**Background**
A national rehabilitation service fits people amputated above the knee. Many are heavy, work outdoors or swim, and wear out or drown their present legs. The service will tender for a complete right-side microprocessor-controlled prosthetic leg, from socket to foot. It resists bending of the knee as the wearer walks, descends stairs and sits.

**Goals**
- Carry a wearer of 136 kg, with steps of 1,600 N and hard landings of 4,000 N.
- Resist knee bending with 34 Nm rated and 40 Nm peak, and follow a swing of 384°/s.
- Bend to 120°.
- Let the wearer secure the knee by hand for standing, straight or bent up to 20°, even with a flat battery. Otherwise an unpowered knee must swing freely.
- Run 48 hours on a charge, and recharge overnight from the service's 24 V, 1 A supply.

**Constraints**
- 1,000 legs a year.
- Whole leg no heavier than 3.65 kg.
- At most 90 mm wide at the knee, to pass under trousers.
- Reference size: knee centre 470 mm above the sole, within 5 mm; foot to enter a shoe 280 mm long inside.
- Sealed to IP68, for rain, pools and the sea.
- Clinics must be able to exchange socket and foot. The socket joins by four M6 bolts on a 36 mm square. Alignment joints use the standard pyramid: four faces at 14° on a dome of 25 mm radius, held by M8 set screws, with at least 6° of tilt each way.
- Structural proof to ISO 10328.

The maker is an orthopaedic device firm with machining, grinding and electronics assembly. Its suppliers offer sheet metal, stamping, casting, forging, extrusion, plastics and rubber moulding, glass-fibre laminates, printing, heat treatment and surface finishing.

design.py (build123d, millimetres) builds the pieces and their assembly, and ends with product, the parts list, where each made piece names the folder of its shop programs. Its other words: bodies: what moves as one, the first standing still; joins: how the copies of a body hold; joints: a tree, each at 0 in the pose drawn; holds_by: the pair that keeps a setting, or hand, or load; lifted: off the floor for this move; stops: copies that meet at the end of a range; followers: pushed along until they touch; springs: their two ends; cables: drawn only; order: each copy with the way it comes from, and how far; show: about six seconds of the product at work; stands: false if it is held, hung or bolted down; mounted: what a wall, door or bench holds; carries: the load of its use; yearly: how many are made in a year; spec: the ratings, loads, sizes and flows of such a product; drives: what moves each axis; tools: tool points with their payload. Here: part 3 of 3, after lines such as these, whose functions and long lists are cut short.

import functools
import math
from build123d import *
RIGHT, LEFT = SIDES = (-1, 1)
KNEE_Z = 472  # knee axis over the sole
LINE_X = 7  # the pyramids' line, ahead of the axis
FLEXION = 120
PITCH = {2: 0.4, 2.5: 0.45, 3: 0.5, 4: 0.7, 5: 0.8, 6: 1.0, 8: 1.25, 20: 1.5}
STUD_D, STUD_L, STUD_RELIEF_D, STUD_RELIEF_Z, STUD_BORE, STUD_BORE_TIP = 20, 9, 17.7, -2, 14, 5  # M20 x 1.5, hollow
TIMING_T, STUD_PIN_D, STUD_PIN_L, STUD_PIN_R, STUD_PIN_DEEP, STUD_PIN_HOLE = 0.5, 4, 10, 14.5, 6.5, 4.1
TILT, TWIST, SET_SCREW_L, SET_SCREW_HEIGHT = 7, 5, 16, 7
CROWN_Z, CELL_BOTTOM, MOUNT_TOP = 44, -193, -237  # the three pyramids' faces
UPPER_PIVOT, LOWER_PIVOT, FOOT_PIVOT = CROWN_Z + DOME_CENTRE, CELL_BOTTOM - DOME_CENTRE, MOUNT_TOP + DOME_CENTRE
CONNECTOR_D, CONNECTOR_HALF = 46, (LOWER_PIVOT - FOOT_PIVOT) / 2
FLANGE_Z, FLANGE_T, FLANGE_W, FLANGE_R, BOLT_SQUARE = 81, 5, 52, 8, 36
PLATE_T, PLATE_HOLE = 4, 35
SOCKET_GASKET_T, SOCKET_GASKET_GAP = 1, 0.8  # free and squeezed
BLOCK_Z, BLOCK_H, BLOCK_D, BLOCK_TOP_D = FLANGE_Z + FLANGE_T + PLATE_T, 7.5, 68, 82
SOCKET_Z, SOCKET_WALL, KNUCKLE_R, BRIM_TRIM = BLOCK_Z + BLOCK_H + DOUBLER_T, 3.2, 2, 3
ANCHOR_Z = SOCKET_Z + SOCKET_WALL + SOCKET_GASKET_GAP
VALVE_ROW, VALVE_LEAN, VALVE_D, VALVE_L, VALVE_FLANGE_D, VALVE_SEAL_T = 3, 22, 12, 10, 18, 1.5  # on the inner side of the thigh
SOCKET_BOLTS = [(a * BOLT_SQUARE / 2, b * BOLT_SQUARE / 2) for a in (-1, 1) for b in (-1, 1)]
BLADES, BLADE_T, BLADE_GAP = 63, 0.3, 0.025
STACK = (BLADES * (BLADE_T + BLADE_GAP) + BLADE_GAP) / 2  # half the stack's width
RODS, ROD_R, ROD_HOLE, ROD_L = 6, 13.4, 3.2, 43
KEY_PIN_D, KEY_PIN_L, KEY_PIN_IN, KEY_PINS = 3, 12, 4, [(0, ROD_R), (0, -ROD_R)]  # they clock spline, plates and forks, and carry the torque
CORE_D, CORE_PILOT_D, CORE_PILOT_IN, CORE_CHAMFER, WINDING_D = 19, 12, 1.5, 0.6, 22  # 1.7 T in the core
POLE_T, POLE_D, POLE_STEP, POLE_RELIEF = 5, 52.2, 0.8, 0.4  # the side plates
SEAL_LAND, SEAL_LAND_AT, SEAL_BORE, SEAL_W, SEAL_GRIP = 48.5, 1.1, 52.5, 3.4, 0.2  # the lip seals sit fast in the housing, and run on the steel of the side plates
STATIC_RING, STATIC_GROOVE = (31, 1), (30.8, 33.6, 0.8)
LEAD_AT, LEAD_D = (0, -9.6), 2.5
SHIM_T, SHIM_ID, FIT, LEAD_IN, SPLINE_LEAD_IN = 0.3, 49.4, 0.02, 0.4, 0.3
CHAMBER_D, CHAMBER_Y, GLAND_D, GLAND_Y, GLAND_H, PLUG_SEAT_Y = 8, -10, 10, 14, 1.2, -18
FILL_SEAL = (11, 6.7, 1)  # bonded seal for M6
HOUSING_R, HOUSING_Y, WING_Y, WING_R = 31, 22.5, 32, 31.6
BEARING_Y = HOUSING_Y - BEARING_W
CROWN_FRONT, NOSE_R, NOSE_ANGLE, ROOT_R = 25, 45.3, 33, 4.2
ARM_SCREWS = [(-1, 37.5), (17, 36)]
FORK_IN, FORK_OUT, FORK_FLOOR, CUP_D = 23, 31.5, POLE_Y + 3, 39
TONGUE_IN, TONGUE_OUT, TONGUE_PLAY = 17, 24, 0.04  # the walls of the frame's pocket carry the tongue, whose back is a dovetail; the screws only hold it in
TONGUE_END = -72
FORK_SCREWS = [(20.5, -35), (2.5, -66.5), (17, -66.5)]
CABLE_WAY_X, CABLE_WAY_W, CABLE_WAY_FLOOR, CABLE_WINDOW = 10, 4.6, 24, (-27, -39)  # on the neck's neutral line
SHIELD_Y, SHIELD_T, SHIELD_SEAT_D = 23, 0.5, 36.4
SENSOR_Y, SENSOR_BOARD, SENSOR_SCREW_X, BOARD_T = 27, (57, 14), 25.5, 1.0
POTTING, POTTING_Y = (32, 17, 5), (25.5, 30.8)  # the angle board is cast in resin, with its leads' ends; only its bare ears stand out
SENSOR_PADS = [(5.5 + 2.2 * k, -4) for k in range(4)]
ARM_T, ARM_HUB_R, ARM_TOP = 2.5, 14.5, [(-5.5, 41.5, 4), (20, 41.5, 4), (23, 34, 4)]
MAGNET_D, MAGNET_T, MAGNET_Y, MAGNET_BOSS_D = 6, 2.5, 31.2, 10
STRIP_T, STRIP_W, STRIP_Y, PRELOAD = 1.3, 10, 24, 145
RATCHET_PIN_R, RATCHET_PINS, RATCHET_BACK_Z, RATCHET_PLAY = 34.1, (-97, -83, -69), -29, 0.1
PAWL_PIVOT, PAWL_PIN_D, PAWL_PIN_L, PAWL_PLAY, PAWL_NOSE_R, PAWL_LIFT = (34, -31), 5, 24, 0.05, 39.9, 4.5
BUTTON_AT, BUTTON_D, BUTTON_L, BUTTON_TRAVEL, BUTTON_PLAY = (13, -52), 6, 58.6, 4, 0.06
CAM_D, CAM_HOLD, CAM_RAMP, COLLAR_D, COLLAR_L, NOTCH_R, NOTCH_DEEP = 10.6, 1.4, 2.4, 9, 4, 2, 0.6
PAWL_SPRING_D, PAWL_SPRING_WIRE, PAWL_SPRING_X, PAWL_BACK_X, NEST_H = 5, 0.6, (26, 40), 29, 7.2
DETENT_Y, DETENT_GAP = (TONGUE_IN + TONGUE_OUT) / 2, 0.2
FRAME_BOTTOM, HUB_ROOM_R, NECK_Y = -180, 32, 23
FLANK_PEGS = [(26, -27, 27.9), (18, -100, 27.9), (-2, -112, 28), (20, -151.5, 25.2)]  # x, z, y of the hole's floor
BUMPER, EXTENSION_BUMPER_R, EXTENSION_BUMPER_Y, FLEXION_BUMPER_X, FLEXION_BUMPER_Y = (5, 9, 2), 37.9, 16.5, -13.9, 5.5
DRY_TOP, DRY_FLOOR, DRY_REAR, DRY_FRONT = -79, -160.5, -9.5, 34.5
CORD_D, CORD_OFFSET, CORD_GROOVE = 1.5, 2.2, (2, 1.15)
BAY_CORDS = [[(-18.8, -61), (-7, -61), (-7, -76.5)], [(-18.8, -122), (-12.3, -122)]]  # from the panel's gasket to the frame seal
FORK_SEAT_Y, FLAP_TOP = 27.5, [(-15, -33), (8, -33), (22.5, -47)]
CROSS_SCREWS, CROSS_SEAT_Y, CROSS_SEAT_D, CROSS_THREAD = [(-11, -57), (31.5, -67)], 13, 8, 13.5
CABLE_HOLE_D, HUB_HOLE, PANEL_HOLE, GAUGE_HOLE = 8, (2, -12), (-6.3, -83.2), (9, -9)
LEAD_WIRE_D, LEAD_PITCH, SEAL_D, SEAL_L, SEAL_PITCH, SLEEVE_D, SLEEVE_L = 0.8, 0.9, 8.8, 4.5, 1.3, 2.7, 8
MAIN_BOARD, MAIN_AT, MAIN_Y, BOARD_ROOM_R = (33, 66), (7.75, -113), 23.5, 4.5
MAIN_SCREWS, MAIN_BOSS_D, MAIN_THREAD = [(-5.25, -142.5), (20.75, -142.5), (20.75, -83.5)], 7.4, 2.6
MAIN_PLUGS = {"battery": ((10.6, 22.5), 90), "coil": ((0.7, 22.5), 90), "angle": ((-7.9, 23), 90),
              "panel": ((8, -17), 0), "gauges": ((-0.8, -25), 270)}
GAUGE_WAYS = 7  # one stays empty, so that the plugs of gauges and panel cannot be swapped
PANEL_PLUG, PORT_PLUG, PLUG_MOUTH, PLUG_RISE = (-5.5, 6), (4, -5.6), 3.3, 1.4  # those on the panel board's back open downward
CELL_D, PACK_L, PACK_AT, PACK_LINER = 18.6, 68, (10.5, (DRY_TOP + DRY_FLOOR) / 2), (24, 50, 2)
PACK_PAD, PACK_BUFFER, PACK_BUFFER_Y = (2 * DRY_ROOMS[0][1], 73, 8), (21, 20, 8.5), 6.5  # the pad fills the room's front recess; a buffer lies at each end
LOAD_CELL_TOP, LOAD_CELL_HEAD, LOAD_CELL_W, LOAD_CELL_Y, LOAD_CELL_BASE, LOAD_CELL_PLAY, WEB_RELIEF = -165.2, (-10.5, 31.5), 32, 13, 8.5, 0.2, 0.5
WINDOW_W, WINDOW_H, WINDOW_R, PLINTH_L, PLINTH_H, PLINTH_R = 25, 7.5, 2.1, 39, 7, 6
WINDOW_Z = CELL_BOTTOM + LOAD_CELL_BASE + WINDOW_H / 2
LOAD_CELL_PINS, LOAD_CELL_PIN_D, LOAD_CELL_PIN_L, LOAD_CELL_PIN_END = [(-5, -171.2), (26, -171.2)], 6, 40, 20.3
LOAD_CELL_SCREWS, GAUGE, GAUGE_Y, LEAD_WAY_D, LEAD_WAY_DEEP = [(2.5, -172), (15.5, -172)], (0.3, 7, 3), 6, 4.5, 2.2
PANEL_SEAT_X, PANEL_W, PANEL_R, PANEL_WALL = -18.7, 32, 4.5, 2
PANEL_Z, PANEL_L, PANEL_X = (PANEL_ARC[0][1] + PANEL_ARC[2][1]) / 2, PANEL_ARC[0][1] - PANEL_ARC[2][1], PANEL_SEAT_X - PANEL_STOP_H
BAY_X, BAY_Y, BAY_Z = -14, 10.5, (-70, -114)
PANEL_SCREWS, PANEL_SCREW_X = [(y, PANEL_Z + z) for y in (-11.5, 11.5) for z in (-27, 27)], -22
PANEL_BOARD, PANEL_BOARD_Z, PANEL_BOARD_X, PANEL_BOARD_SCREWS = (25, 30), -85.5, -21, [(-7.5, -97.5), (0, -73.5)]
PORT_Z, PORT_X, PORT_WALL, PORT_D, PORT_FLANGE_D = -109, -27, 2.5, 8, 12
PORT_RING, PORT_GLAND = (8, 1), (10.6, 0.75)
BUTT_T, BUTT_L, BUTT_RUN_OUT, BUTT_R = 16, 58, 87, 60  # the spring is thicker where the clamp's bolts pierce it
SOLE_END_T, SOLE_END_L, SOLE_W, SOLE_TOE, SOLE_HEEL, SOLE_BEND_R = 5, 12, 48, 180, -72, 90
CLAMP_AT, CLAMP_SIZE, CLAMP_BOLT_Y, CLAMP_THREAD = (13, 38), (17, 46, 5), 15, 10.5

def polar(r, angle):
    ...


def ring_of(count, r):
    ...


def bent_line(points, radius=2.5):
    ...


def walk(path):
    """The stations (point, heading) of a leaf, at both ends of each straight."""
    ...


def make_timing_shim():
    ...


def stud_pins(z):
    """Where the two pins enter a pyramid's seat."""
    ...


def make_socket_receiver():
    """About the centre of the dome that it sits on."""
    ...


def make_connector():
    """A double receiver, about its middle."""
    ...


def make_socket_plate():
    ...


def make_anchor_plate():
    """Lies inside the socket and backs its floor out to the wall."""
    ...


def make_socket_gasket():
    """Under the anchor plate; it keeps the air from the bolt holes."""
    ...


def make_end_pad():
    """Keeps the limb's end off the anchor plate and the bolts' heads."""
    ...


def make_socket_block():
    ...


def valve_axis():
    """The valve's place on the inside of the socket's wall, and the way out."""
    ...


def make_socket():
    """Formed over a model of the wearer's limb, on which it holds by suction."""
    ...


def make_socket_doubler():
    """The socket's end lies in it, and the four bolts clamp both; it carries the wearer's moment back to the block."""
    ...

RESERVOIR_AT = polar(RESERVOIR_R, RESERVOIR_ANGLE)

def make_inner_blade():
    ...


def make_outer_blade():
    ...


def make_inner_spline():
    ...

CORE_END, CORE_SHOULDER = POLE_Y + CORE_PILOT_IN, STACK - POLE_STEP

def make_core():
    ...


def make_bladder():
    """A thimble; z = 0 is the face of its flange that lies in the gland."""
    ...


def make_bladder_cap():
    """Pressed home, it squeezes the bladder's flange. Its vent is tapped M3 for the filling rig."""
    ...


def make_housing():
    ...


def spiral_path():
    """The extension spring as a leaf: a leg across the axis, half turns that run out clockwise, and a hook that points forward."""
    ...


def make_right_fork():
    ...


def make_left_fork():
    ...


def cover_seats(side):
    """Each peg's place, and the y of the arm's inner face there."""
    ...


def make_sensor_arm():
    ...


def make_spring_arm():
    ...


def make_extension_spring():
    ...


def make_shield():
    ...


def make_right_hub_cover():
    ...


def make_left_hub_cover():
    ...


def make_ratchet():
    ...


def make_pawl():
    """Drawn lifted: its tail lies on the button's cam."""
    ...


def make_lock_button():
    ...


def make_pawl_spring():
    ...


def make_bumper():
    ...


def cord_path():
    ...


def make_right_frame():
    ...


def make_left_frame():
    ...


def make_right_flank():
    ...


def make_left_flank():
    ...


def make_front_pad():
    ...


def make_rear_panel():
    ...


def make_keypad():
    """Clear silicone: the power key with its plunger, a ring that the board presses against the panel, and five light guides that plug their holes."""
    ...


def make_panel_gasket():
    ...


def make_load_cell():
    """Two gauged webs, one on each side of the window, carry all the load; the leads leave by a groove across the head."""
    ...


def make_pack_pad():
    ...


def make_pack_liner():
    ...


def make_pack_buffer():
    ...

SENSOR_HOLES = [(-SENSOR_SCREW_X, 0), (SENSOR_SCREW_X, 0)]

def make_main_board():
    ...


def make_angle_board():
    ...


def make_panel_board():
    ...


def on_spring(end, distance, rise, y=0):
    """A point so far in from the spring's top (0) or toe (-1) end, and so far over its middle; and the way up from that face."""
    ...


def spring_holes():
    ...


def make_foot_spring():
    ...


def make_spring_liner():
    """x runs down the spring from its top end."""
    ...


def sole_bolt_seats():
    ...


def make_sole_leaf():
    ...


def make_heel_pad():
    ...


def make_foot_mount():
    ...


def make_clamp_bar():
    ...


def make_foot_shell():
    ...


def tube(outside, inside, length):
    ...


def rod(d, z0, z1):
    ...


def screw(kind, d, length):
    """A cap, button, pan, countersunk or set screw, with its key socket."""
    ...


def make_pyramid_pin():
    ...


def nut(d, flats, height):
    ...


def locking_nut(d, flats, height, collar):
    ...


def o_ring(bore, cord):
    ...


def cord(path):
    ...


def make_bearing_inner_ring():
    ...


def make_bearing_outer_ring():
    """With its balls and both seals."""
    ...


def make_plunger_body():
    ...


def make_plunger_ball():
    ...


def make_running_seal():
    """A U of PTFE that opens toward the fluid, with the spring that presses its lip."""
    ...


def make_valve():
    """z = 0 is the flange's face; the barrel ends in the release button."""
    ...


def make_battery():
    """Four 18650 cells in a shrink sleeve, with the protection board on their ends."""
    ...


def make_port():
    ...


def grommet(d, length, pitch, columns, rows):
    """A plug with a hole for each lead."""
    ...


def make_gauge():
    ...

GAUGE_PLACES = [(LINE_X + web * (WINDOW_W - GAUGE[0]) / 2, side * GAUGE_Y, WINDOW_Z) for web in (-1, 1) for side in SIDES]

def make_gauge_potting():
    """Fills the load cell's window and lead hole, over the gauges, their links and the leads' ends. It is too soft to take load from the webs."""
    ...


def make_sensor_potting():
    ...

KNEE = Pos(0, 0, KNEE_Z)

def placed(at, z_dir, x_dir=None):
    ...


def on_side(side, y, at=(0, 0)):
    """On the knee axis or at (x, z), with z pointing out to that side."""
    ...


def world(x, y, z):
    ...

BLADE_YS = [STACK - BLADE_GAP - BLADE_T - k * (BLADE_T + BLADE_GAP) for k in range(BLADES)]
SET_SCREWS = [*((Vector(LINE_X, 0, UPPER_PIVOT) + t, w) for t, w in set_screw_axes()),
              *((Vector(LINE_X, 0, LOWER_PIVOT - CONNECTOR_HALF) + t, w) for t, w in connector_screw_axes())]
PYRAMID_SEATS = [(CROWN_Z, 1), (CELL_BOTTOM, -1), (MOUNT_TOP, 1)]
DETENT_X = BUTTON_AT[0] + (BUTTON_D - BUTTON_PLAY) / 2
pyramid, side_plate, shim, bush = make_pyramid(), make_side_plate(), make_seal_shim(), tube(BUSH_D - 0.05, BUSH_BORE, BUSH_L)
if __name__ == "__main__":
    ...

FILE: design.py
    inner_blade, outer_blade, bumper, clamp_bar, gauge = make_inner_blade(), make_outer_blade(), make_bumper(), make_clamp_bar(), make_gauge()
    inner_ring, outer_ring, running_seal, static_seal = make_bearing_inner_ring(), make_bearing_outer_ring(), make_running_seal(), o_ring(*STATIC_RING)
    set_screw, socket_bolt, foot_bolt = screw("set", 8, SET_SCREW_L), screw("button", 6, 35), screw("sunk", 6, 30)
    arm_screw, fork_screw, cell_screw, cross_screw = screw("sunk", 3, 10), screw("sunk", 4, 10), screw("sunk", 5, 20), screw("cap", 4, 25)
    board_screw, panel_screw, tapping_screw = screw("pan", 2, 3), screw("cap", 2.5, 8), screw("pan", 2.2, 6.5)
    tie_rod, rod_nut, lock_nut, washer, ratchet_pin = rod(3, -ROD_L, 0), nut(3, 5.5, 2.4), locking_nut(6, 10, 5.2, 1.8), tube(18, 6.4, 1.6), rod(3, -10, 10)
    cable_seal, sole_bolt, timing_shim, pack_buffer = grommet(SEAL_D, SEAL_L, SEAL_PITCH, 3, 2), screw("sunk", 6, 35), make_timing_shim(), make_pack_buffer()
    stud_pin, key_pin, cell_pin = make_pyramid_pin(), rod(KEY_PIN_D, 0, KEY_PIN_L), rod(LOAD_CELL_PIN_D, 0, LOAD_CELL_PIN_L)
    valve_at, valve_out = valve_axis()
    horn = Vector(polar(EXTENSION_BUMPER_R, NOSE_ANGLE)) + Vector(polar(BUMPER[2], NOSE_ANGLE - 90))
    run, rise = polar(1, NOSE_ANGLE)
    assembly = Compound(children=[
        KNEE * make_socket(),  # Socket-1
        KNEE * make_socket_doubler(),  # Socket doubler-1
        placed(valve_at - VALVE_SEAL_T * valve_out, valve_out) * make_valve(),  # Suction valve-1
        placed(valve_at - VALVE_SEAL_T * valve_out, valve_out) * tube(VALVE_FLANGE_D - 1, VALVE_D, VALVE_SEAL_T),  # Valve seal-1
        placed(valve_at + SOCKET_WALL * valve_out, valve_out) * nut(VALVE_D, 15, 3),  # Valve nut-1
        KNEE * Pos(LINE_X, 0, ANCHOR_Z + PLATE_T) * make_end_pad(),  # End pad-1
        KNEE * Pos(LINE_X, 0, BLOCK_Z) * make_socket_block(),  # Socket block-1
        KNEE * Pos(LINE_X, 0, BLOCK_Z - PLATE_T) * make_socket_plate(),  # Socket plate-1
        KNEE * Pos(LINE_X, 0, ANCHOR_Z) * make_anchor_plate(),  # Anchor plate-1
        KNEE * Pos(LINE_X, 0, ANCHOR_Z - SOCKET_GASKET_T) * make_socket_gasket(),  # Socket gasket-1
        KNEE * Pos(LINE_X, 0, UPPER_PIVOT) * make_socket_receiver(),  # Socket receiver-1
        *[KNEE * Pos(LINE_X + x, y, ANCHOR_Z + PLATE_T) * socket_bolt for x, y in SOCKET_BOLTS],  # Socket bolt
        *[placed((LINE_X + x, y, FLANGE_Z), (0, 0, -1), (-y, x, 0)) * lock_nut for x, y in SOCKET_BOLTS],  # Socket nut
        *[placed(tip - SET_SCREW_L * way, -way) * set_screw for tip, way in SET_SCREWS],  # Set screw
        *[placed((LINE_X, 0, z), (0, 0, way), (1, 0, 0)) * pyramid for z, way in PYRAMID_SEATS],  # Pyramid
        *[KNEE * Pos(LINE_X, 0, min(z, z + way * TIMING_T)) * timing_shim for z, way in PYRAMID_SEATS],  # Timing shim
        *[placed(at, (0, 0, way)) * stud_pin for z, way in PYRAMID_SEATS for at in stud_pins(z - way * STUD_PIN_DEEP)],  # Pyramid pin
        KNEE * make_housing(),  # Actuator housing-1
        *[on_side(RIGHT, y) * inner_blade for y in BLADE_YS[0::2]],  # Inner blade
        *[on_side(RIGHT, y) * outer_blade for y in BLADE_YS[1::2]],  # Outer blade
        on_side(RIGHT, 0) * make_inner_spline(),  # Inner spline-1
        on_side(RIGHT, 0) * make_core(),  # Core-1
        on_side(RIGHT, POLE_STEP + 0.1 - STACK) * tube(WINDING_D, CORE_D, 2 * (STACK - POLE_STEP - 0.1)),  # Coil-1
        *[on_side(s, STACK) * side_plate for s in SIDES],  # Side plate
        *[on_side(s, STACK - KEY_PIN_IN, at) * key_pin for s in SIDES for at in KEY_PINS],  # Key pin
        *[on_side(s, BEARING_Y - SHIM_T - SEAL_W) * running_seal for s in SIDES],  # Running seal
        *[on_side(s, STACK + STATIC_GROOVE[2] / 2) * static_seal for s in SIDES],  # Static seal
        on_side(LEFT, GLAND_Y, RESERVOIR_AT) * make_bladder(),  # Bladder-1
        on_side(LEFT, GLAND_Y + GLAND_H, RESERVOIR_AT) * make_bladder_cap(),  # Bladder cap-1
        on_side(RIGHT, -PLUG_SEAT_Y, RESERVOIR_AT) * tube(*FILL_SEAL),  # Fill seal-1
        on_side(RIGHT, FILL_SEAL[2] - PLUG_SEAT_Y, RESERVOIR_AT) * screw("button", 6, 8),  # Fill plug-1
        *[on_side(s, BEARING_Y - SHIM_T) * shim for s in SIDES],  # Seal shim
        *[on_side(s, BEARING_Y) * inner_ring for s in SIDES],  # Bearing inner ring
        *[on_side(s, BEARING_Y) * outer_ring for s in SIDES],  # Bearing outer ring
        KNEE * make_right_fork(),  # Right fork-1
        KNEE * make_left_fork(),  # Left fork-1
        *[on_side(RIGHT, ROD_L / 2, at) * tie_rod for at in ring_of(RODS, ROD_R)],  # Tie rod
        *[on_side(s, FORK_FLOOR, at) * rod_nut for s in SIDES for at in ring_of(RODS, ROD_R)],  # Tie rod nut
        on_side(RIGHT, SHIELD_Y) * make_shield(),  # Shield-1
        on_side(RIGHT, SENSOR_Y) * make_angle_board(),  # Angle board-1
        KNEE * make_sensor_potting(),  # Sensor potting-1
        on_side(RIGHT, MAGNET_Y) * rod(MAGNET_D, 0, MAGNET_T),  # Sensor magnet-1
        on_side(RIGHT, -STRIP_Y - STRIP_W / 2) * make_extension_spring(),  # Extension spring-1
        KNEE * make_sensor_arm(),  # Sensor arm-1
        KNEE * make_spring_arm(),  # Spring arm-1
        *[on_side(s, WING_Y + ARM_T, at) * arm_screw for s in SIDES for at in ARM_SCREWS],  # Arm screw
        *[on_side(s, y, at) * bush for s in SIDES for at, y in cover_seats(s)],  # Peg bush
        *[on_side(s, floor, (x, z)) * bush for s in SIDES for x, z, floor in FLANK_PEGS],  # Peg bush
        KNEE * make_right_hub_cover(),  # Right hub cover-1
        KNEE * make_left_hub_cover(),  # Left hub cover-1
        KNEE * make_ratchet(),  # Ratchet-1
        *[on_side(LEFT, 0, polar(RATCHET_PIN_R, a)) * ratchet_pin for a in RATCHET_PINS],  # Dowel
        KNEE * make_pawl(),  # Pawl-1
        on_side(LEFT, -PAWL_PIN_L / 2, PAWL_PIVOT) * rod(PAWL_PIN_D, 0, PAWL_PIN_L),  # Pawl pin-1
        placed((PAWL_SPRING_X[0], 0, BUTTON_AT[1]), (1, 0, 0)) * make_pawl_spring(),  # Pawl spring-1
        on_side(LEFT, 0, BUTTON_AT) * make_lock_button(),  # Lock button-1
        placed((DETENT_X + DETENT_GAP, DETENT_Y, BUTTON_AT[1]), (-1, 0, 0)) * make_plunger_body(),  # Plunger body-1
        KNEE * Pos(DETENT_X - NOTCH_DEEP + 1.25, DETENT_Y, BUTTON_AT[1]) * make_plunger_ball(),  # Plunger ball-1
        KNEE * make_right_frame(),  # Right frame-1
        KNEE * make_left_frame(),  # Left frame-1
        on_side(RIGHT, CORD_GROOVE[1] / 2) * cord(cord_path().wire()),  # Frame seal-1
        on_side(RIGHT, CORD_GROOVE[1] / 2) * cord(bent_line(BAY_CORDS[0])),  # Upper bay seal-1
        on_side(RIGHT, CORD_GROOVE[1] / 2) * cord(bent_line(BAY_CORDS[1])),  # Lower bay seal-1
        *[on_side(LEFT, CROSS_SEAT_Y, at) * cross_screw for at in CROSS_SCREWS],  # Cross screw
        *[on_side(s, FORK_SEAT_Y, at) * fork_screw for s in SIDES for at in FORK_SCREWS],  # Fork screw
        *[placed((horn.X, s * EXTENSION_BUMPER_Y, horn.Y), (-rise, 0, run), (run, 0, rise)) * bumper for s in SIDES],  # Bumper
        *[KNEE * Pos(FLEXION_BUMPER_X, s * FLEXION_BUMPER_Y, -HOUSING_R - BUMPER[2]) * bumper for s in SIDES],  # Bumper
        KNEE * make_right_flank(),  # Right flank-1
        KNEE * make_left_flank(),  # Left flank-1
        KNEE * make_front_pad(),  # Front pad-1
        KNEE * make_rear_panel(),  # Rear panel-1
        placed((PANEL_SEAT_X, 0, PANEL_Z), (-1, 0, 0), (0, -1, 0)) * make_panel_gasket(),  # Panel gasket-1
        KNEE * make_keypad(),  # Keypad-1
        placed((PANEL_BOARD_X + BOARD_T, 0, PANEL_BOARD_Z), (-1, 0, 0), (0, -1, 0)) * make_panel_board(),  # Panel board-1
        *[placed((PANEL_BOARD_X + BOARD_T, y, z), (1, 0, 0)) * tapping_screw for y, z in PANEL_BOARD_SCREWS],  # Panel board screw
        placed((PORT_X, 0, PORT_Z), (-1, 0, 0), (0, 1, 0)) * make_port(),  # Charging port-1
        placed((PORT_X + PORT_GLAND[1] / 2, 0, PORT_Z), (1, 0, 0)) * o_ring(*PORT_RING),  # Port seal-1
        placed((PORT_X + PORT_WALL, 0, PORT_Z), (1, 0, 0), (0, 1, 0)) * nut(PORT_D, 10, 2),  # Port nut-1
        *[placed((PANEL_SCREW_X, y, z), (-1, 0, 0)) * panel_screw for y, z in PANEL_SCREWS],  # Panel screw
        placed((MAIN_AT[0], -MAIN_Y, MAIN_AT[1]), (0, 1, 0), (-1, 0, 0)) * make_main_board(),  # Main board-1
        *[on_side(LEFT, BOARD_T - MAIN_Y, at) * board_screw for at in MAIN_SCREWS],  # Board screw
        *[on_side(RIGHT, SENSOR_Y + BOARD_T, at) * board_screw for at in SENSOR_HOLES],  # Board screw
        KNEE * Pos(PACK_AT[0], 0, PACK_AT[1]) * make_battery(),  # Battery pack-1
        placed((DRY_FRONT, 0, PACK_AT[1]), (-1, 0, 0), (0, 1, 0)) * make_pack_pad(),  # Pack pad-1
        placed((DRY_REAR, 0, PACK_AT[1]), (1, 0, 0), (0, 1, 0)) * make_pack_liner(),  # Pack liner-1
        *[KNEE * Pos(PACK_AT[0], PACK_BUFFER_Y, z) * pack_buffer for z in (PACK_AT[1] + PACK_L / 2, PACK_AT[1] - PACK_L / 2 - PACK_BUFFER[2])],  # Pack buffer
        KNEE * Pos(*HUB_HOLE, TONGUE_END - SEAL_L) * cable_seal,  # Cable seal-1
        placed((BAY_X, *PANEL_HOLE), (1, 0, 0), (0, 1, 0)) * cable_seal,  # Cable seal-2
        KNEE * Pos(*GAUGE_HOLE, DRY_FLOOR - SEAL_L) * cable_seal,  # Cable seal-3
        on_side(RIGHT, STACK, LEAD_AT) * grommet(SLEEVE_D, SLEEVE_L, LEAD_PITCH, 2, 1),  # Coil sleeve-1
        KNEE * make_load_cell(),  # Load cell-1
        *[KNEE * Pos(*at) * gauge for at in GAUGE_PLACES],  # Strain gauge
        KNEE * make_gauge_potting(),  # Gauge potting-1
        *[on_side(LEFT, -LOAD_CELL_PIN_L / 2, at) * cell_pin for at in LOAD_CELL_PINS],  # Load cell pin
        *[on_side(s, NECK_Y, at) * cell_screw for s in SIDES for at in LOAD_CELL_SCREWS],  # Load cell screw
        KNEE * Pos(LINE_X, 0, LOWER_PIVOT - CONNECTOR_HALF) * make_connector(),  # Connector-1
        KNEE * make_foot_mount(),  # Foot mount-1
        placed(*on_spring(0, 0, BUTT_T / 2), on_spring(0, 0, 0)[1].cross(Vector(0, 1, 0))) * make_spring_liner(),  # Spring liner-1
        KNEE * make_foot_spring(),  # Foot spring-1
        *[placed(*on_spring(0, d, -BUTT_T / 2 - CLAMP_SIZE[2])[:2], Vector(0, 1, 0).cross(on_spring(0, d, 0)[1])) * clamp_bar for d in CLAMP_AT],  # Clamp bar
        *[placed(at - (BUTT_T + CLAMP_SIZE[2]) * up, -up) * foot_bolt for at, up in spring_holes()[:4]],  # Foot bolt
        *[placed(at, -up) * sole_bolt for at, up in sole_bolt_seats()],  # Sole bolt
        *[placed(at, up) * washer for at, up in spring_holes()[4:]],  # Foot washer
        *[placed(at + 1.6 * up, up) * lock_nut for at, up in spring_holes()[4:]],  # Foot nut
        KNEE * make_sole_leaf(),  # Sole leaf-1
        KNEE * make_heel_pad(),  # Heel pad-1
        make_foot_shell(),  # Foot shell-1
    ])


# ---------------------------------------------------------------- product

def made(name, material, finish, **more):
    return {name: {"folder": name.lower().replace(" ", "_"), "material": material, "finish": finish, **more}}


def bought(name, what, finish="stainless steel", **more):
    return {name: {"bought": what, "finish": finish, **more}}


def copies(name, first, last=None):
    return [f"{name}-{k}" for k in (range(first, last + 1) if last else range(1, first + 1))]


def thread(male, d, pitch, start, end):
    return {"male": male, "d": d, "pitch": pitch, "from": list(start), "to": list(end)}


def put(names, way, travel=None, **more):
    step = {"put": [names] if isinstance(names, str) else names, **more}
    return {**step, "from": list(way), "travel": travel} if way else step


def cable(d, colour, *stations):
    return {"d": d, "finish": f"{colour} plastic", "through": [["shin", world(*at), [round(v, 3) for v in way]] for at, way in stations]}


def lane(k):
    """The column and the row of the k-th of a grommet's six leads."""
    return (k // 2 - 1) * SEAL_PITCH, (k % 2 - 0.5) * SEAL_PITCH


def socket_pin(name, k, count, pitch=1):
    """Where the k-th lead of a plug enters its socket on the main board, and the way in."""
    at, way = MAIN_PLUGS[name]
    mouth, (u, v) = Vector(at) + Vector(polar(PLUG_MOUTH, way)) + Vector(polar(pitch * (k - (count - 1) / 2), way + 90)), polar(1, way)
    return (MAIN_AT[0] - mouth.X, BOARD_T + PLUG_RISE - MAIN_Y, MAIN_AT[1] + mouth.Y), (u, 0, -v)


def hub_lead(k, colour):
    """Two from the coil and four from the angle board: along the right fork's groove, in through its window and down through the grommet."""
    (a, b), (top, bottom), (x, y) = lane(k), CABLE_WINDOW, HUB_HOLE
    if k < 2:
        start = [((LEAD_AT[0] + (k - 0.5) * LEAD_PITCH, -depth, LEAD_AT[1]), TO_RIGHT) for depth in (CORE_SHOULDER - 0.1, FORK_FLOOR + 2)]
    else:
        pad_x, pad_z = SENSOR_PADS[k - 2]
        start = [((pad_x, -SENSOR_Y - BOARD_T - LEAD_WIRE_D / 2, z), DOWN) for z in (pad_z, -POTTING[1] / 2)]
    return cable(LEAD_WIRE_D, colour, *start, *(((CABLE_WAY_X + a, b - CABLE_WAY_FLOOR - 1.4, z), DOWN) for z in (-CUP_D / 2, top)),
                 ((CABLE_WAY_X + a, -TONGUE_IN - 1, (top + bottom) / 2 + b), TO_LEFT), *(((x + a, y + b, z), DOWN) for z in (bottom - 6, TONGUE_END, DRY_TOP)),
                 socket_pin("coil", k, 2, 1.5) if k < 2 else socket_pin("angle", k - 2, 4))


def panel_pin(plug, k, count):
    """Where the k-th lead of a plug leaves its socket on the panel board."""
    return PANEL_BOARD_X + BOARD_T + PLUG_RISE, k - (count - 1) / 2 - plug[0], PANEL_BOARD_Z + plug[1] - PLUG_MOUTH


def bay_lead(k, colour):
    """From the panel board's plug through a loop in the bay, long enough to plug the panel in before it goes on; then down the dry room's rear corner."""
    (a, b), (y, z), x, start = lane(5 - k), PANEL_HOLE, BAY_X - 1.5, panel_pin(PANEL_PLUG, k, 6)
    r, turn = (-PANEL_PLUG[0] - y) / 2, PORT_Z + 10
    end, way = socket_pin("panel", k, 6)
    return cable(LEAD_WIRE_D, colour, (start, DOWN), *(((x - b, y + 2 * r - a, h), DOWN) for h in (start[2] - 6, turn)), ((x - b, y + r, turn - r + a), TO_RIGHT),
                 *(((x - b, y + a, h), UP) for h in (turn, z - 8)), ((BAY_X - 2.7 - b, y + a, z - 3), UP), ((BAY_X, y + a, z + b), FORE), ((DRY_REAR, y + a, z + b), FORE),
                 ((DRY_REAR + 3.7 + a, y - 4, z + b), TO_RIGHT), ((DRY_REAR + 2.2 + a, -18 - b, z - 7), DOWN), ((DRY_REAR + 2.2 + a, -18 - b, end[2] + 6), DOWN), (end, way))


def port_lead(k, colour):
    """From a lug of the port to the panel board, so that the port comes off with the panel."""
    return cable(LEAD_WIRE_D, colour, ((PORT_X + 10, 2.6 * k, PORT_Z), UP), (panel_pin(PORT_PLUG, k, 2), UP))


def gauge_lead(k, colour):
    """The two in the middle bring the supply, and each of the others is one gauge's output."""
    (a, b), (x, y), web = lane(k), GAUGE_HOLE, 1 if k > 2 else -1
    start = (LINE_X + web * (WINDOW_W / 2 - GAUGE[0]), GAUGE_Y + 2 if k in (2, 3) else math.copysign(GAUGE_Y, b), WINDOW_Z)
    end, way = socket_pin("gauges", 5 - k, GAUGE_WAYS)
    return cable(LEAD_WIRE_D, colour, (start, (-web, 0, 0)), *([((x + a, y + b + 4, WINDOW_Z), TO_RIGHT)] * (start[1] > 0)),
                 *(((x + a, y + b, z), UP) for z in (WINDOW_Z + WINDOW_H / 2, DRY_FLOOR)), ((x + a, y - 5, DRY_FLOOR + 3.8 + b), TO_RIGHT),
                 ((end[0], -CELL_D - 1.4, DRY_FLOOR + 8), UP), (end, way))


def pack_lead(k, colour):
    """Long enough to be plugged in while the pack lies beside the frame; it is then laid over the pack's top end and down its left face."""
    (x, y, z), way = socket_pin("battery", k, 3, 1.5)
    over, beside = (PACK_AT[1] + PACK_L / 2 + DRY_TOP) / 2 + 1, CELL_D + 4
    return cable(1.2, colour, ((x + 8, CELL_D, PACK_AT[1] - 15), TO_LEFT), ((x + 8, beside, PACK_AT[1] - 11), UP), ((x + 1, beside, over - 4), UP),
                 ((x + 1, beside - 4, over), TO_RIGHT), ((x + 1, y + 5, over), TO_RIGHT), ((x, y, z), way))


def spiral_end(end):
    tip, _ = walk(spiral_path())[end]
    return world(tip.X, STRIP_Y + STRIP_W / 2, tip.Y)


def fit_pyramid(k, way):
    return [put(f"Timing shim-{k}", way, 10), put(f"Pyramid-{k}", way, 15), put(copies("Pyramid pin", 2 * k - 1, 2 * k), way, 20)]


def receiver_joint(name, on, moves, holder, pivot, pyramid, first):
    """A pyramid that tilts on its dome."""
    screws = [{"name": f"{name} screw {k + 1}", "type": "screw", "on": holder, "moves": f"set screw {first + k + 1}", "pitch": PITCH[8], "range": [0, 15 * 360],
               "at": world(*SET_SCREWS[first + k][0]), "axis": list(-SET_SCREWS[first + k][1]), "comes_out": True} for k in range(4)]
    return [{"name": name, "type": "ball", "on": on, "moves": moves, "at": world(LINE_X, 0, pivot), "axis": [0, 0, 1],
             "range": {"tilt": [-TILT, TILT], "lean": [-TILT, TILT], "turn": [-TWIST, TWIST]}, "lifted": True,
             "after": {j["name"]: 3.5 * 360 for j in screws}, "holds_by": [f"Set screw-{first + 1}", pyramid]}, *screws]


ALLOY, GREY, DARK, BLACK = "aluminium 7075-T6", "#9aa09f anodised", "#474e52 plastic", "#16171b paint"
UP, DOWN, FORE, AFT, TO_LEFT, TO_RIGHT = (0, 0, 1), (0, 0, -1), (1, 0, 0), (-1, 0, 0), (0, 1, 0), (0, -1, 0)
SPRING_UP, TOE_UP = on_spring(0, 0, 0)[1], on_spring(-1, 0, 0)[1]
STUD, VALVE_OUT = (STUD_D, PITCH[STUD_D]), valve_axis()[1]
STUDDED = [(f"Pyramid-{k}", f"Timing shim-{k}", copies("Pyramid pin", 2 * k - 1, 2 * k), seat) for k, seat in enumerate(("Actuator housing-1", "Load cell-1", "Foot mount-1"), 1)]
PEGGED = [(copies("Peg bush", 1, 3), "Sensor arm-1", "Right hub cover-1"), (copies("Peg bush", 4, 6), "Spring arm-1", "Left hub cover-1"),
          (copies("Peg bush", 7, 10), "Right frame-1", "Right flank-1"), (copies("Peg bush", 11, 14), "Left frame-1", "Left flank-1")]

product = {
    "name": "Microprocessor prosthetic knee leg",
    "yearly": 1000,
    "pieces": {
        **made("Socket", "PP", "#27597a plastic"),
        **made("Socket doubler", ALLOY, "#27597a anodised"),
        **made("Socket gasket", "rubber EPDM", "black rubber"),
        **made("End pad", "foam", "black foam"),
        **made("Socket block", "PA6", "#8b8378 plastic"),
        **made("Socket plate", "aluminium 6061-T6", "aluminium"),
        **made("Anchor plate", "aluminium 6061-T6", "aluminium"),
        **made("Socket receiver", ALLOY, "#2f343f anodised"),
        **made("Pyramid", "stainless steel 420", "stainless steel", threads=[thread(True, *STUD, (0, 0, -STUD_L), (0, 0, STUD_RELIEF_Z))]),
        **made("Timing shim", "stainless spring steel 301", "stainless steel"),
        **made("Actuator housing", ALLOY, GREY, threads=[thread(False, *STUD, (LINE_X, 0, CROWN_Z), (LINE_X, 0, CROWN_Z - STUD_L))]),
        **made("Inner blade", "electrical steel M270-35A", "steel"),
        **made("Outer blade", "electrical steel M270-35A", "steel"),
        **made("Inner spline", "titanium grade 2", "titanium"),
        **made("Core", "mild steel S235", "nickel"),  # core and side plates are sized for mild steel
        **made("Side plate", "mild steel S235", "nickel"),
        **made("Seal shim", "stainless steel 316", "stainless steel"),
        **made("Bladder", "rubber FKM", "black rubber"),
        **made("Bladder cap", "aluminium 6061-T6", "aluminium"),
        **made("Right fork", ALLOY, GREY),
        **made("Left fork", ALLOY, GREY),
        **made("Shield", "electrical steel M400-50A", "zinc steel"),
        **made("Extension spring", "stainless spring steel 301", "stainless steel", flexible=True),
        **made("Sensor arm", ALLOY, "aluminium"),
        **made("Spring arm", ALLOY, "aluminium"),
        **made("Right hub cover", "ASA", "#8a9195 plastic"),
        **made("Left hub cover", "ASA", "#8a9195 plastic"),
        **made("Ratchet", "stainless steel 420", "hardened steel"),
        **made("Pawl", "stainless steel 420", "hardened steel"),
        **made("Pawl spring", "stainless steel 304", "stainless steel"),
        **made("Lock button", "stainless steel 316", "stainless steel"),
        **made("Right frame", ALLOY, GREY),
        **made("Left frame", ALLOY, GREY),
        **made("Bumper", "rubber NBR", "black rubber"),
        **made("Right flank", "ASA", DARK),
        **made("Left flank", "ASA", DARK),
        **made("Front pad", "rubber EPDM", "#23282d rubber"),
        **made("Rear panel", "PBT-GF30", "#aeb3ab plastic"),
        **made("Panel gasket", "silicone", "black rubber"),
        **made("Keypad", "silicone", "clear"),

        **made("Main board", "FR4", "green"),
        **made("Angle board", "FR4", "green"),
        **made("Panel board", "FR4", "green"),
        **made("Pack pad", "foam", "black foam"),  # pad, liner and buffers: self-adhesive EPDM sponge
        **made("Pack liner", "foam", "black foam"),
        **made("Pack buffer", "foam", "black foam"),
        **made("Load cell", ALLOY, "aluminium", threads=[thread(False, *STUD, (LINE_X, 0, CELL_BOTTOM), (LINE_X, 0, CELL_BOTTOM + LOAD_CELL_BASE))]),
        **made("Connector", ALLOY, "#2f343f anodised"),
        **made("Foot mount", ALLOY, "#232326 anodised", threads=[thread(False, *STUD, (LINE_X, 0, MOUNT_TOP), (LINE_X, 0, MOUNT_TOP - STUD_L))]),
        **made("Foot spring", "filament-wound GRP", BLACK),
        **made("Sole leaf", "filament-wound GRP", BLACK),
        **made("Spring liner", "PET", "black plastic"),
        **made("Clamp bar", "aluminium 6061-T6", "#7a1c38 anodised"),
        **made("Heel pad", "rubber NR", "black rubber"),
        **made("Foot shell", "TPU", "#c9ced8 plastic"),
        **bought("Coil", "brake coil, 260 turns of 0.28 mm class H wire on polyimide, potted, with a thin thermal fuse of 150 C, 4.7 ohm, 2 A", "copper", material="copper", grams=10),
        **bought("Bearing inner ring", "ball bearing 61809-2RS, stainless, 45 x 58 x 7", material="stainless steel", grams=14),
        **bought("Bearing outer ring", "ball bearing 61809-2RS, stainless, 45 x 58 x 7", material="stainless steel", grams=26),
        **bought("Running seal", "spring-energised PTFE rotary lip seal 48.5 x 52.5 x 3.4, light spring, drag 0.15 Nm", "#55524c plastic", material="PTFE", grams=1.6,
                 flexible=True),
        **bought("Port seal", "ORING 8x1", "black rubber", material="rubber EPDM"),
        **bought("Suction valve", "one-way expulsion valve for prosthetic sockets, M12 x 1, with release button", "black plastic", material="acetal (POM)", grams=2.2,
                 threads=[thread(True, VALVE_D, 1, (0, 0, VALVE_SEAL_T), (0, 0, VALVE_L))]),
        **bought("Valve nut", "panel nut M12 x 1", "black plastic", material="acetal (POM)", grams=0.35, threads=[thread(False, VALVE_D, 1, (0, 0, 0), (0, 0, 3))]),
        **bought("Valve seal", "silicone washer 12 x 17 x 1.5", "red rubber", material="silicone", grams=0.2),
        **bought("Static seal", "ORING 31x1", "black rubber", material="rubber FKM"),
        **bought("Frame seal", "O-ring 82 x 1.5, EPDM", "black rubber", material="rubber EPDM", grams=0.6),
        **bought("Sensor magnet", "neodymium disc magnet 6 x 2.5, magnetised across its diameter", "nickel", material="neodymium", grams=0.53),
        **bought("Plunger body", "ball plunger M4 x 9, stainless, 4 to 9 N", material="stainless steel", grams=0.67, threads=[thread(True, 4, PITCH[4], (0, 0, -9), (0, 0, 0))]),
        **bought("Plunger ball", "ball plunger M4 x 9, stainless, 4 to 9 N", material="hardened steel", grams=0.06),
        **bought("Battery pack", "lithium-ion battery pack 4S1P 18650, 14.5 V 3500 mAh, with protection board and thermistor", "blue plastic", material="lithium-ion cells", grams=200),
        **bought("Charging port", "sealed DC charging socket M8, IP68, 24 V 1 A", "nickel", material="brass", grams=3, threads=[thread(True, PORT_D, 0.75, (0, 0, -9), (0, 0, 0))]),
        **bought("Port nut", "panel nut M8 x 0.75", "nickel", material="brass", grams=0.6, threads=[thread(False, PORT_D, 0.75, (0, 0, 0), (0, 0, 2))]),
        **bought("Strain gauge", "encapsulated foil strain gauge, T-rosette half bridge, 2 x 1 kohm, matched to aluminium", "#c8862a plastic", material="polyimide", grams=0.02),
        **bought("Gauge potting", "two-part silicone potting compound for strain gauges, 20 Shore A, on primer", "grey rubber", material="silicone", grams=5),
        **bought("Sensor potting", "two-part epoxy potting resin for immersed electronics", "black plastic", material="epoxy", grams=2.6),
        **bought("Cable seal", "slit silicone sealing grommet for six leads of 0.8, 8.8 x 4.5", "red rubber", material="silicone", grams=0.3),
        **bought("Coil sleeve", "silicone grommet sleeve for two leads, 2.7 x 8", "red rubber", material="silicone", grams=0.04),
        **bought("Pyramid pin", "hardened stainless pull dowel 4 m6 x 10, tapped M2", material="hardened steel", grams=0.9),
        **bought("Key pin", "hardened stainless dowel pin 3 m6 x 12, ISO 8734", material="hardened steel", grams=0.65),
        **bought("Load cell pin", "hardened stainless dowel pin 6 m6 x 40, ISO 8734", material="hardened steel", grams=8.7),
        **bought("Upper bay seal", "EPDM round cord 1.5, cut to 26", "black rubber", material="rubber EPDM", grams=0.05),
        **bought("Lower bay seal", "EPDM round cord 1.5, cut to 6.5", "black rubber", material="rubber EPDM", grams=0.01),
        **bought("Peg bush", "EPDM bush 5 x 2.6 x 2.5", "black rubber", material="rubber EPDM", grams=0.04),
        **bought("Socket bolt", "ISO7380 M6x35"), **bought("Socket nut", "ISO7040 M6"), **bought("Set screw", "ISO4026 M8x16"),
        **bought("Fill plug", "ISO7380 M6x8"), **bought("Fill seal", "bonded seal M6, 6.7 x 11 x 1, stainless, nitrile lip", material="stainless steel", grams=0.35),
        **bought("Tie rod", "ROD M3x43"), **bought("Tie rod nut", "ISO4032 M3"),
        **bought("Arm screw", "ISO10642 M3x10"), **bought("Dowel", "hardened stainless dowel pin 3 m6 x 20, ISO 8734", material="hardened steel", grams=1.1),
        **bought("Pawl pin", "ISO2338 5x24"), **bought("Cross screw", "ISO4762 M4x25"),
        **bought("Fork screw", "ISO10642 M4x10 A4-80"), **bought("Panel board screw", "TAPPING 2.2x6.5"), **bought("Panel screw", "ISO4762 M2.5x8"),
        **bought("Board screw", "ISO7045 M2x3"), **bought("Load cell screw", "ISO10642 M5x20 A4-80"), **bought("Foot bolt", "ISO10642 M6x30 A4-80"),
        **bought("Sole bolt", "ISO10642 M6x35 A4-80"), **bought("Foot washer", "large stainless washer 6.4 x 18 x 1.6, ISO 7093", material="stainless steel", grams=2.8), **bought("Foot nut", "ISO7040 M6"),
    },
    "bodies": {
        "socket": ["Socket-1", "Socket doubler-1", "Suction valve-1", "Valve seal-1", "Valve nut-1", "End pad-1", "Socket block-1", "Socket plate-1", "Anchor plate-1",
                   "Socket gasket-1", "Socket receiver-1", *copies("Socket bolt", 4), *copies("Socket nut", 4)],
        "thigh": ["Pyramid-1", "Timing shim-1", *copies("Pyramid pin", 2), "Actuator housing-1", *copies("Outer blade", BLADES // 2), *copies("Seal shim", 2), *copies("Bearing outer ring", 2), "Sensor arm-1",
                  "Spring arm-1", *copies("Arm screw", 4), "Sensor magnet-1", "Right hub cover-1", "Left hub cover-1", "Ratchet-1", *copies("Dowel", 3),
                  *copies("Running seal", 2), *copies("Peg bush", 6), "Bladder-1", "Bladder cap-1", "Fill seal-1", "Fill plug-1"],
        "shin": ["Right frame-1", "Left frame-1", "Right fork-1", "Left fork-1", *copies("Inner blade", BLADES // 2 + 1), "Inner spline-1", "Core-1", "Coil-1",
                 *copies("Side plate", 2), *copies("Key pin", 4), *copies("Static seal", 2), *copies("Bearing inner ring", 2), "Sensor potting-1", "Gauge potting-1",
                 *copies("Tie rod", RODS), *copies("Tie rod nut", 2 * RODS), "Shield-1", "Angle board-1", "Extension spring-1", "Pawl pin-1", "Pawl spring-1",
                 "Plunger body-1", "Frame seal-1", "Upper bay seal-1", "Lower bay seal-1", *copies("Cross screw", 2), *copies("Fork screw", 6), *copies("Bumper", 4), "Right flank-1",
                 "Left flank-1", "Front pad-1", "Rear panel-1", "Panel gasket-1", "Keypad-1", "Panel board-1", *copies("Panel board screw", 2), "Charging port-1",
                 "Port seal-1", "Port nut-1", *copies("Panel screw", 4), "Main board-1", *copies("Board screw", 5), "Battery pack-1", "Pack pad-1", "Pack liner-1", "Load cell-1",
                 *copies("Strain gauge", 4), *copies("Load cell screw", 4), *copies("Cable seal", 3), "Coil sleeve-1", *copies("Load cell pin", 2), *copies("Pack buffer", 2),
                 *copies("Peg bush", 7, 14), "Pyramid-2", "Timing shim-2", *copies("Pyramid pin", 3, 4)],
        "lock button": ["Lock button-1"], "pawl": ["Pawl-1"], "detent ball": ["Plunger ball-1"],
        "connector": ["Connector-1"],
        "foot": ["Pyramid-3", "Timing shim-3", *copies("Pyramid pin", 5, 6), "Foot mount-1", "Spring liner-1", "Foot spring-1", *copies("Clamp bar", 2), *copies("Foot bolt", 4),
                 *copies("Sole bolt", 2), *copies("Foot washer", 2), *copies("Foot nut", 2), "Sole leaf-1", "Heel pad-1", "Foot shell-1"],
        **{f"set screw {k}": [f"Set screw-{k}"] for k in range(1, 13)},
    },
    # Every screw and nut in metal that has no nylon ring goes in with thread locker; it is listed as glue where it also seals a thread or keeps a setting.
    # The forks, the tie rods' nuts and the heads of the socket's bolts are bedded in sealant, which keeps water from the coil and air from the socket.
    "joins": [
        *[join for pyramid, shim, pins, seat in STUDDED for join in ([pyramid, seat, "glue"], [shim, seat, "glue"], *([pin, seat, "press"] for pin in pins))],
        ["End pad-1", "Anchor plate-1", "glue"],
        *[[bolt, "Anchor plate-1", "glue"] for bolt in copies("Socket bolt", 4)],
        *[[f"Key pin-{k + 1}", f"Side plate-{k // 2 + 1}", "press"] for k in range(4)],
        ["Right fork-1", "Side plate-1", "glue"], ["Left fork-1", "Side plate-2", "glue"],
        *[[f"Tie rod nut-{k + 1}", "Right fork-1" if k < RODS else "Left fork-1", "glue"] for k in range(2 * RODS)],
        ["Coil-1", "Core-1", "glue"], ["Shield-1", "Right fork-1", "glue"], ["Sensor magnet-1", "Sensor arm-1", "glue"],
        *[[ring, "Actuator housing-1", "press"] for ring in (*copies("Bearing outer ring", 2), *copies("Running seal", 2))],
        *[[pin, "Actuator housing-1", "press"] for pin in copies("Dowel", 3)],
        *[join for bushes, seat, cover in PEGGED for bush in bushes for join in ([bush, seat, "glue"], [cover, bush, "press"])],
        ["Pawl pin-1", "Right frame-1", "press"], *[[pin, "Load cell-1", "press"] for pin in copies("Load cell pin", 2)],
        ["Front pad-1", "Right frame-1", "glue"], ["Front pad-1", "Left frame-1", "glue"],
        *[[bumper, frame, "glue"] for bumper, frame in zip(copies("Bumper", 4), ["Right frame-1", "Left frame-1"] * 2)],
        *[[pad, "Battery pack-1", "glue"] for pad in ("Pack liner-1", "Pack pad-1", *copies("Pack buffer", 2))],
        *[[gauge, "Load cell-1", "glue"] for gauge in copies("Strain gauge", 4)],
        *[[seal, "Right frame-1", "press"] for seal in copies("Cable seal", 3)], ["Coil sleeve-1", "Side plate-1", "press"],
        ["Heel pad-1", "Sole leaf-1", "glue"], ["Upper bay seal-1", "Frame seal-1", "glue"], ["Lower bay seal-1", "Frame seal-1", "glue"],
        ["Bladder cap-1", "Actuator housing-1", "press"], ["Plunger body-1", "Left fork-1", "glue"],
        ["Bearing inner ring-1", "Right fork-1", "glue"], ["Bearing inner ring-2", "Left fork-1", "glue"],  # retaining compound, which sets with the housing midway between the forks
        ["Gauge potting-1", "Load cell-1", "glue"], ["Sensor potting-1", "Angle board-1", "glue"],
    ],
    "joints": [
        *receiver_joint("upper pyramid", "socket", "thigh", "socket", UPPER_PIVOT, "Pyramid-1", 0),
        {"name": "knee", "type": "hinge", "on": "thigh", "moves": "shin", "at": world(0, 0, 0), "axis": [0, 1, 0], "range": [0, FLEXION], "lifted": True},
        {"name": "lock", "type": "slide", "on": "shin", "moves": "lock button", "at": world(BUTTON_AT[0], 0, BUTTON_AT[1]), "axis": [0, -1, 0],
         "range": [0, BUTTON_TRAVEL], "holds_by": ["Plunger ball-1", "Lock button-1"]},
        {"name": "pawl", "type": "hinge", "on": "shin", "moves": "pawl", "at": world(PAWL_PIVOT[0], 0, PAWL_PIVOT[1]), "axis": [0, 1, 0], "range": [0, PAWL_LIFT]},
        {"name": "detent", "type": "slide", "on": "shin", "moves": "detent ball", "at": world(DETENT_X, DETENT_Y, BUTTON_AT[1]), "axis": [1, 0, 0], "range": [0, NOTCH_DEEP + 0.1]},
        *receiver_joint("lower pyramid", "shin", "connector", "connector", LOWER_PIVOT, "Pyramid-2", 4),
        *receiver_joint("foot pyramid", "connector", "foot", "connector", FOOT_PIVOT, "Pyramid-3", 8),
    ],
    # The actuator is no motor: the wearer's thigh, gravity and the extension spring swing the shin, and rated and peak are the torques with which it brakes
    # at 1.5 A and 2 A; it has no holding brake but the lock. Its gaps are filled with magnetorheological fluid, which is not drawn
    "drives": [{"joint": "knee", "by": ["Actuator housing-1", "Coil-1"], "rated": 34, "peak": 40, "speed": 384}],
    "stops": [{"joint": "knee", "at": 0, "between": ["Actuator housing-1", "Bumper-1"]}, {"joint": "knee", "at": FLEXION, "between": ["Actuator housing-1", "Bumper-3"]},
              {"joint": "lock", "at": 0, "between": ["Lock button-1", "Left fork-1"]}, {"joint": "lock", "at": BUTTON_TRAVEL, "between": ["Lock button-1", "Right fork-1"]}],
    "followers": [{"joint": "pawl", "between": ["Pawl-1", "Lock button-1"], "toward": 1}, {"joint": "detent", "between": ["Plunger ball-1", "Lock button-1"], "toward": -1}],
    "springs": [{"copy": "Pawl spring-1", "from": ["pawl", world(PAWL_SPRING_X[0], 0, BUTTON_AT[1])], "to": ["shin", world(PAWL_SPRING_X[1], 0, BUTTON_AT[1])]},
                {"copy": "Extension spring-1", "from": ["thigh", spiral_end(0)], "to": ["shin", spiral_end(-1)]}],
    # Rails: the pack gives 14.5 V, 3.5 A at most, through a fuse of 2.5 A and the load switch to the H-bridge and to a converter for 3.3 V, 60 mA;
    # angle sensor and gauges each have a resetting fuse on it. The port gives 24 V, 1 A to the charger, which lies ahead of the switch.
    # Coil: H-bridge with a shunt, 2 A, red and blue; the processor reads the winding's heat from its resistance, and warns long before the thermal fuse opens.
    # Angle sensor: four leads, on an I2C bus of its own. Panel: six leads, for the port, the key, and the serial line to lamps and radio. Pack: red and black,
    # white for its thermistor. Gauges: the two rosettes of each web make a full bridge, which a 24-bit converter reads against its own supply; six leads.
    # The coil's plug is crimped on the bench, after the right fork and the sleeve are on; all other leads come with their plugs.
    # There is no stop button: held for 3 s, the key opens the load switch whatever the processor does. The knee then swings freely, and draws 40 uA.
    "cables": [
        *[hub_lead(k, colour) for k, colour in enumerate(("red", "blue", "black", "grey", "white", "orange"))],
        *[bay_lead(k, colour) for k, colour in enumerate(("red", "black", "yellow", "grey", "white", "orange"))],
        *[port_lead(k, colour) for k, colour in enumerate(("red", "black"))],
        *[gauge_lead(k, colour) for k, colour in enumerate(("green", "white", "black", "orange", "yellow", "grey"))],
        *[pack_lead(k, colour) for k, colour in enumerate(("red", "white", "black"))],
    ],
    "tools": [{"on": "Foot shell-1", "at": world(LINE_X, 0, -KNEE_Z), "payload_kg": 0.4}],
    "carries": [{"on": ["Sole leaf-1"], "newtons": 1334, "way": [0, 0, 1]}],  # a wearer of 136 kg
    "stands": False, "mounted": ["Socket-1"],  # it is worn on the thigh
    "order": [
        {"group": "right pole", "steps": [put("Side plate-1", None), put(copies("Key pin", 2), TO_LEFT, 15), put("Static seal-1", TO_LEFT, 10),
                                          {"group": "wound core", "steps": [put("Core-1", None), put("Coil-1", None, in_place="wound")]},
                                          put("@wound core", TO_LEFT, 40), put("Inner spline-1", TO_LEFT, 40)]},
        {"group": "left pole", "steps": [put("Side plate-2", None), put(copies("Key pin", 3, 4), TO_RIGHT, 15), put("Static seal-2", TO_RIGHT, 10)]},
        {"group": "actuator", "steps": [
            put("Actuator housing-1", None), *fit_pyramid(1, UP), put("Ratchet-1", DOWN, 20), put(copies("Dowel", 3), TO_LEFT, 45),
            put("Bladder-1", TO_LEFT, 45), put("Bladder cap-1", TO_LEFT, 25),
            put("@right pole", TO_RIGHT, 55),
            *[put(f"{'Outer' if k % 2 else 'Inner'} blade-{k // 2 + 1}", TO_LEFT, 45) for k in range(BLADES)],
            put("@left pole", TO_LEFT, 35),
            put("Running seal-1", TO_RIGHT, 25), put("Seal shim-1", TO_RIGHT, 20), put(["Bearing inner ring-1", "Bearing outer ring-1"], TO_RIGHT, 20),
            put("Running seal-2", TO_LEFT, 25), put("Seal shim-2", TO_LEFT, 20), put(["Bearing inner ring-2", "Bearing outer ring-2"], TO_LEFT, 20),
            put("Right fork-1", TO_RIGHT, 25), put("Coil sleeve-1", TO_RIGHT, 25), put("Lock button-1", TO_LEFT, 65), put("Left fork-1", TO_LEFT, 25),
            put(["Plunger body-1", "Plunger ball-1"], FORE, 20), put(copies("Tie rod", RODS), TO_LEFT, 60),
            put(copies("Tie rod nut", RODS), TO_RIGHT, 20), put(copies("Tie rod nut", RODS + 1, 2 * RODS), TO_LEFT, 20),
            # Each blade is wetted as it is stacked. The clamped brake and the bladder's vent are pumped empty, and a weighed fill is drawn in at the nose
            put("Fill seal-1", TO_RIGHT, 20), put("Fill plug-1", TO_RIGHT, 25),
            {"group": "angle sensor", "steps": [put("Angle board-1", None), put("Sensor potting-1", None, in_place="poured")]},
            put("Shield-1", TO_RIGHT, 15), put("@angle sensor", TO_RIGHT, 15), put(copies("Board screw", 4, 5), TO_RIGHT, 15),
            {"group": "sensor arm", "steps": [put("Sensor arm-1", None), put("Sensor magnet-1", TO_LEFT, 10)]}, put("@sensor arm", TO_RIGHT, 10),
            put(copies("Arm screw", 2), TO_RIGHT, 15), put("Extension spring-1", TO_LEFT, 15), put("Spring arm-1", TO_LEFT, 10), put(copies("Arm screw", 3, 4), TO_LEFT, 15)]},
        {"group": "load cell", "steps": [put("Load cell-1", None), put(copies("Load cell pin", 2), TO_LEFT, 40),
                                         put(["Strain gauge-1", "Strain gauge-3"], TO_RIGHT, 20), put(["Strain gauge-2", "Strain gauge-4"], TO_LEFT, 20),
                                         put("Gauge potting-1", None, in_place="poured"), *fit_pyramid(2, DOWN)]},
        {"group": "left half", "steps": [put("Left frame-1", None), put(["Bumper-2", "Bumper-4"], TO_RIGHT, 30)]},
        {"group": "battery", "steps": [put("Battery pack-1", None), put("Pack pad-1", FORE, 15), put("Pack liner-1", AFT, 15),
                                       put("Pack buffer-1", UP, 15), put("Pack buffer-2", DOWN, 15)]},
        {"group": "sprung pawl", "steps": [put("Pawl-1", None), put("Pawl spring-1", FORE, 15)]},
        {"group": "rear panel", "steps": [put("Rear panel-1", None), put("Keypad-1", FORE, 15), put("Port seal-1", AFT, 10), put("Charging port-1", AFT, 20),
                                          put("Port nut-1", FORE, 15), put("Panel board-1", FORE, 10), put(copies("Panel board screw", 2), FORE, 10)]},
        {"group": "foot", "steps": [  # the six bolts through the laminate are tightened to 6 Nm
            put("Foot spring-1", None), put("Spring liner-1", SPRING_UP, 10),
            {"group": "mount", "steps": [put("Foot mount-1", None), *fit_pyramid(3, UP)]}, put("@mount", SPRING_UP, 20),
            put(copies("Clamp bar", 2), -SPRING_UP, 10), put(copies("Foot bolt", 4), -SPRING_UP, 35),
            {"group": "sole", "steps": [put("Sole leaf-1", None), put("Heel pad-1", UP, 15)]}, put("@sole", -TOE_UP, 20),
            put(copies("Sole bolt", 2), -TOE_UP, 40), put(copies("Foot washer", 2), TOE_UP, 15), put(copies("Foot nut", 2), TOE_UP, 15),
            put("Foot shell-1", None, turn={"at": [SOLE_TOE, 0, 5], "axis": [0, -1, 0], "angle": 20}, path=[[120, 0, 44]])]},
        {"group": "socket", "steps": [put("Socket-1", None), put("Socket doubler-1", DOWN, 55), put("Socket gasket-1", UP, 215), put("Anchor plate-1", UP, 215),
                                      put("Socket block-1", DOWN, 30), put("Socket plate-1", DOWN, 20), put("Socket receiver-1", DOWN, 20),
                                      *[put(f"Socket nut-{k + 1}", (x, y, 0), 25) for k, (x, y) in enumerate(SOCKET_BOLTS)], put(copies("Socket bolt", 4), UP, 245),
                                      put("End pad-1", UP, 215), put("Valve seal-1", -VALVE_OUT, 15), put("Suction valve-1", -VALVE_OUT, 20), put("Valve nut-1", VALVE_OUT, 15)]},
        put("Right frame-1", None), put(["Bumper-1", "Bumper-3"], TO_LEFT, 30), put("Frame seal-1", TO_LEFT, 10),
        put(["Upper bay seal-1", "Lower bay seal-1"], TO_LEFT, 10), put("Main board-1", TO_LEFT, 30), put(copies("Board screw", 3), TO_LEFT, 30),
        put("@load cell", TO_LEFT, 50), put(copies("Load cell screw", 2), TO_RIGHT, 25), put("@actuator", TO_LEFT, 75), put(copies("Fork screw", 3), TO_RIGHT, 15),
        put("Cable seal-1", None, path=[[0, 0, -9], [0, 20, 0]]), put("Cable seal-2", AFT, 20), put("Cable seal-3", None, path=[[0, 0, 6], [0, 20, 0]]),
        put("@sprung pawl", None, path=[[0, 10, 0], [40, 0, 0]]), put("Pawl pin-1", TO_LEFT, 50), put("@battery", TO_LEFT, 45),
        put("@left half", TO_LEFT, 60), put(copies("Cross screw", 2), TO_LEFT, 45), put(copies("Fork screw", 4, 6), TO_LEFT, 15), put(copies("Load cell screw", 3, 4), TO_LEFT, 25),
        put("Panel gasket-1", AFT, 15), put("@rear panel", AFT, 20), put(copies("Panel screw", 4), AFT, 20),
        *[put(bushes, way, 15) for (bushes, _, _), way in zip(PEGGED, (TO_RIGHT, TO_LEFT) * 2)],
        put("Right flank-1", TO_RIGHT, 40), put("Left flank-1", TO_LEFT, 40), put("Front pad-1", FORE, 25),
        put("Right hub cover-1", TO_RIGHT, 10), put("Left hub cover-1", TO_LEFT, 10),
        put("Connector-1", DOWN, 25), *[put(f"Set screw-{k + 1}", -SET_SCREWS[k][1], 20) for k in range(4, 8)],
        put("@foot", DOWN, 25), *[put(f"Set screw-{k + 1}", -SET_SCREWS[k][1], 20) for k in range(8, 12)],
        put("@socket", UP, 25), *[put(f"Set screw-{k + 1}", -SET_SCREWS[k][1], 20) for k in range(4)],
    ],
    "show": [{"move": {"knee": 60}, "seconds": 0.6}, {"move": {"knee": 0}, "seconds": 0.6}, {"move": {"knee": 70}, "seconds": 0.6}, {"move": {"knee": 0}, "seconds": 0.6},
             {"move": {"knee": FLEXION}, "seconds": 1.4}, {"move": {"knee": 0}, "seconds": 1.2}, {"move": {"lock": BUTTON_TRAVEL}, "seconds": 0.5}, {"move": {"lock": 0}, "seconds": 0.5}],
    "spec": {"grams": 3650, "volts": 14.5, "ip": 68, "run_hours": 48, "mates": [["Socket receiver-1", f"holes {BOLT_SQUARE}"]],
             "loads": [{"joint": "knee", "newton_metres": 40}]},
}
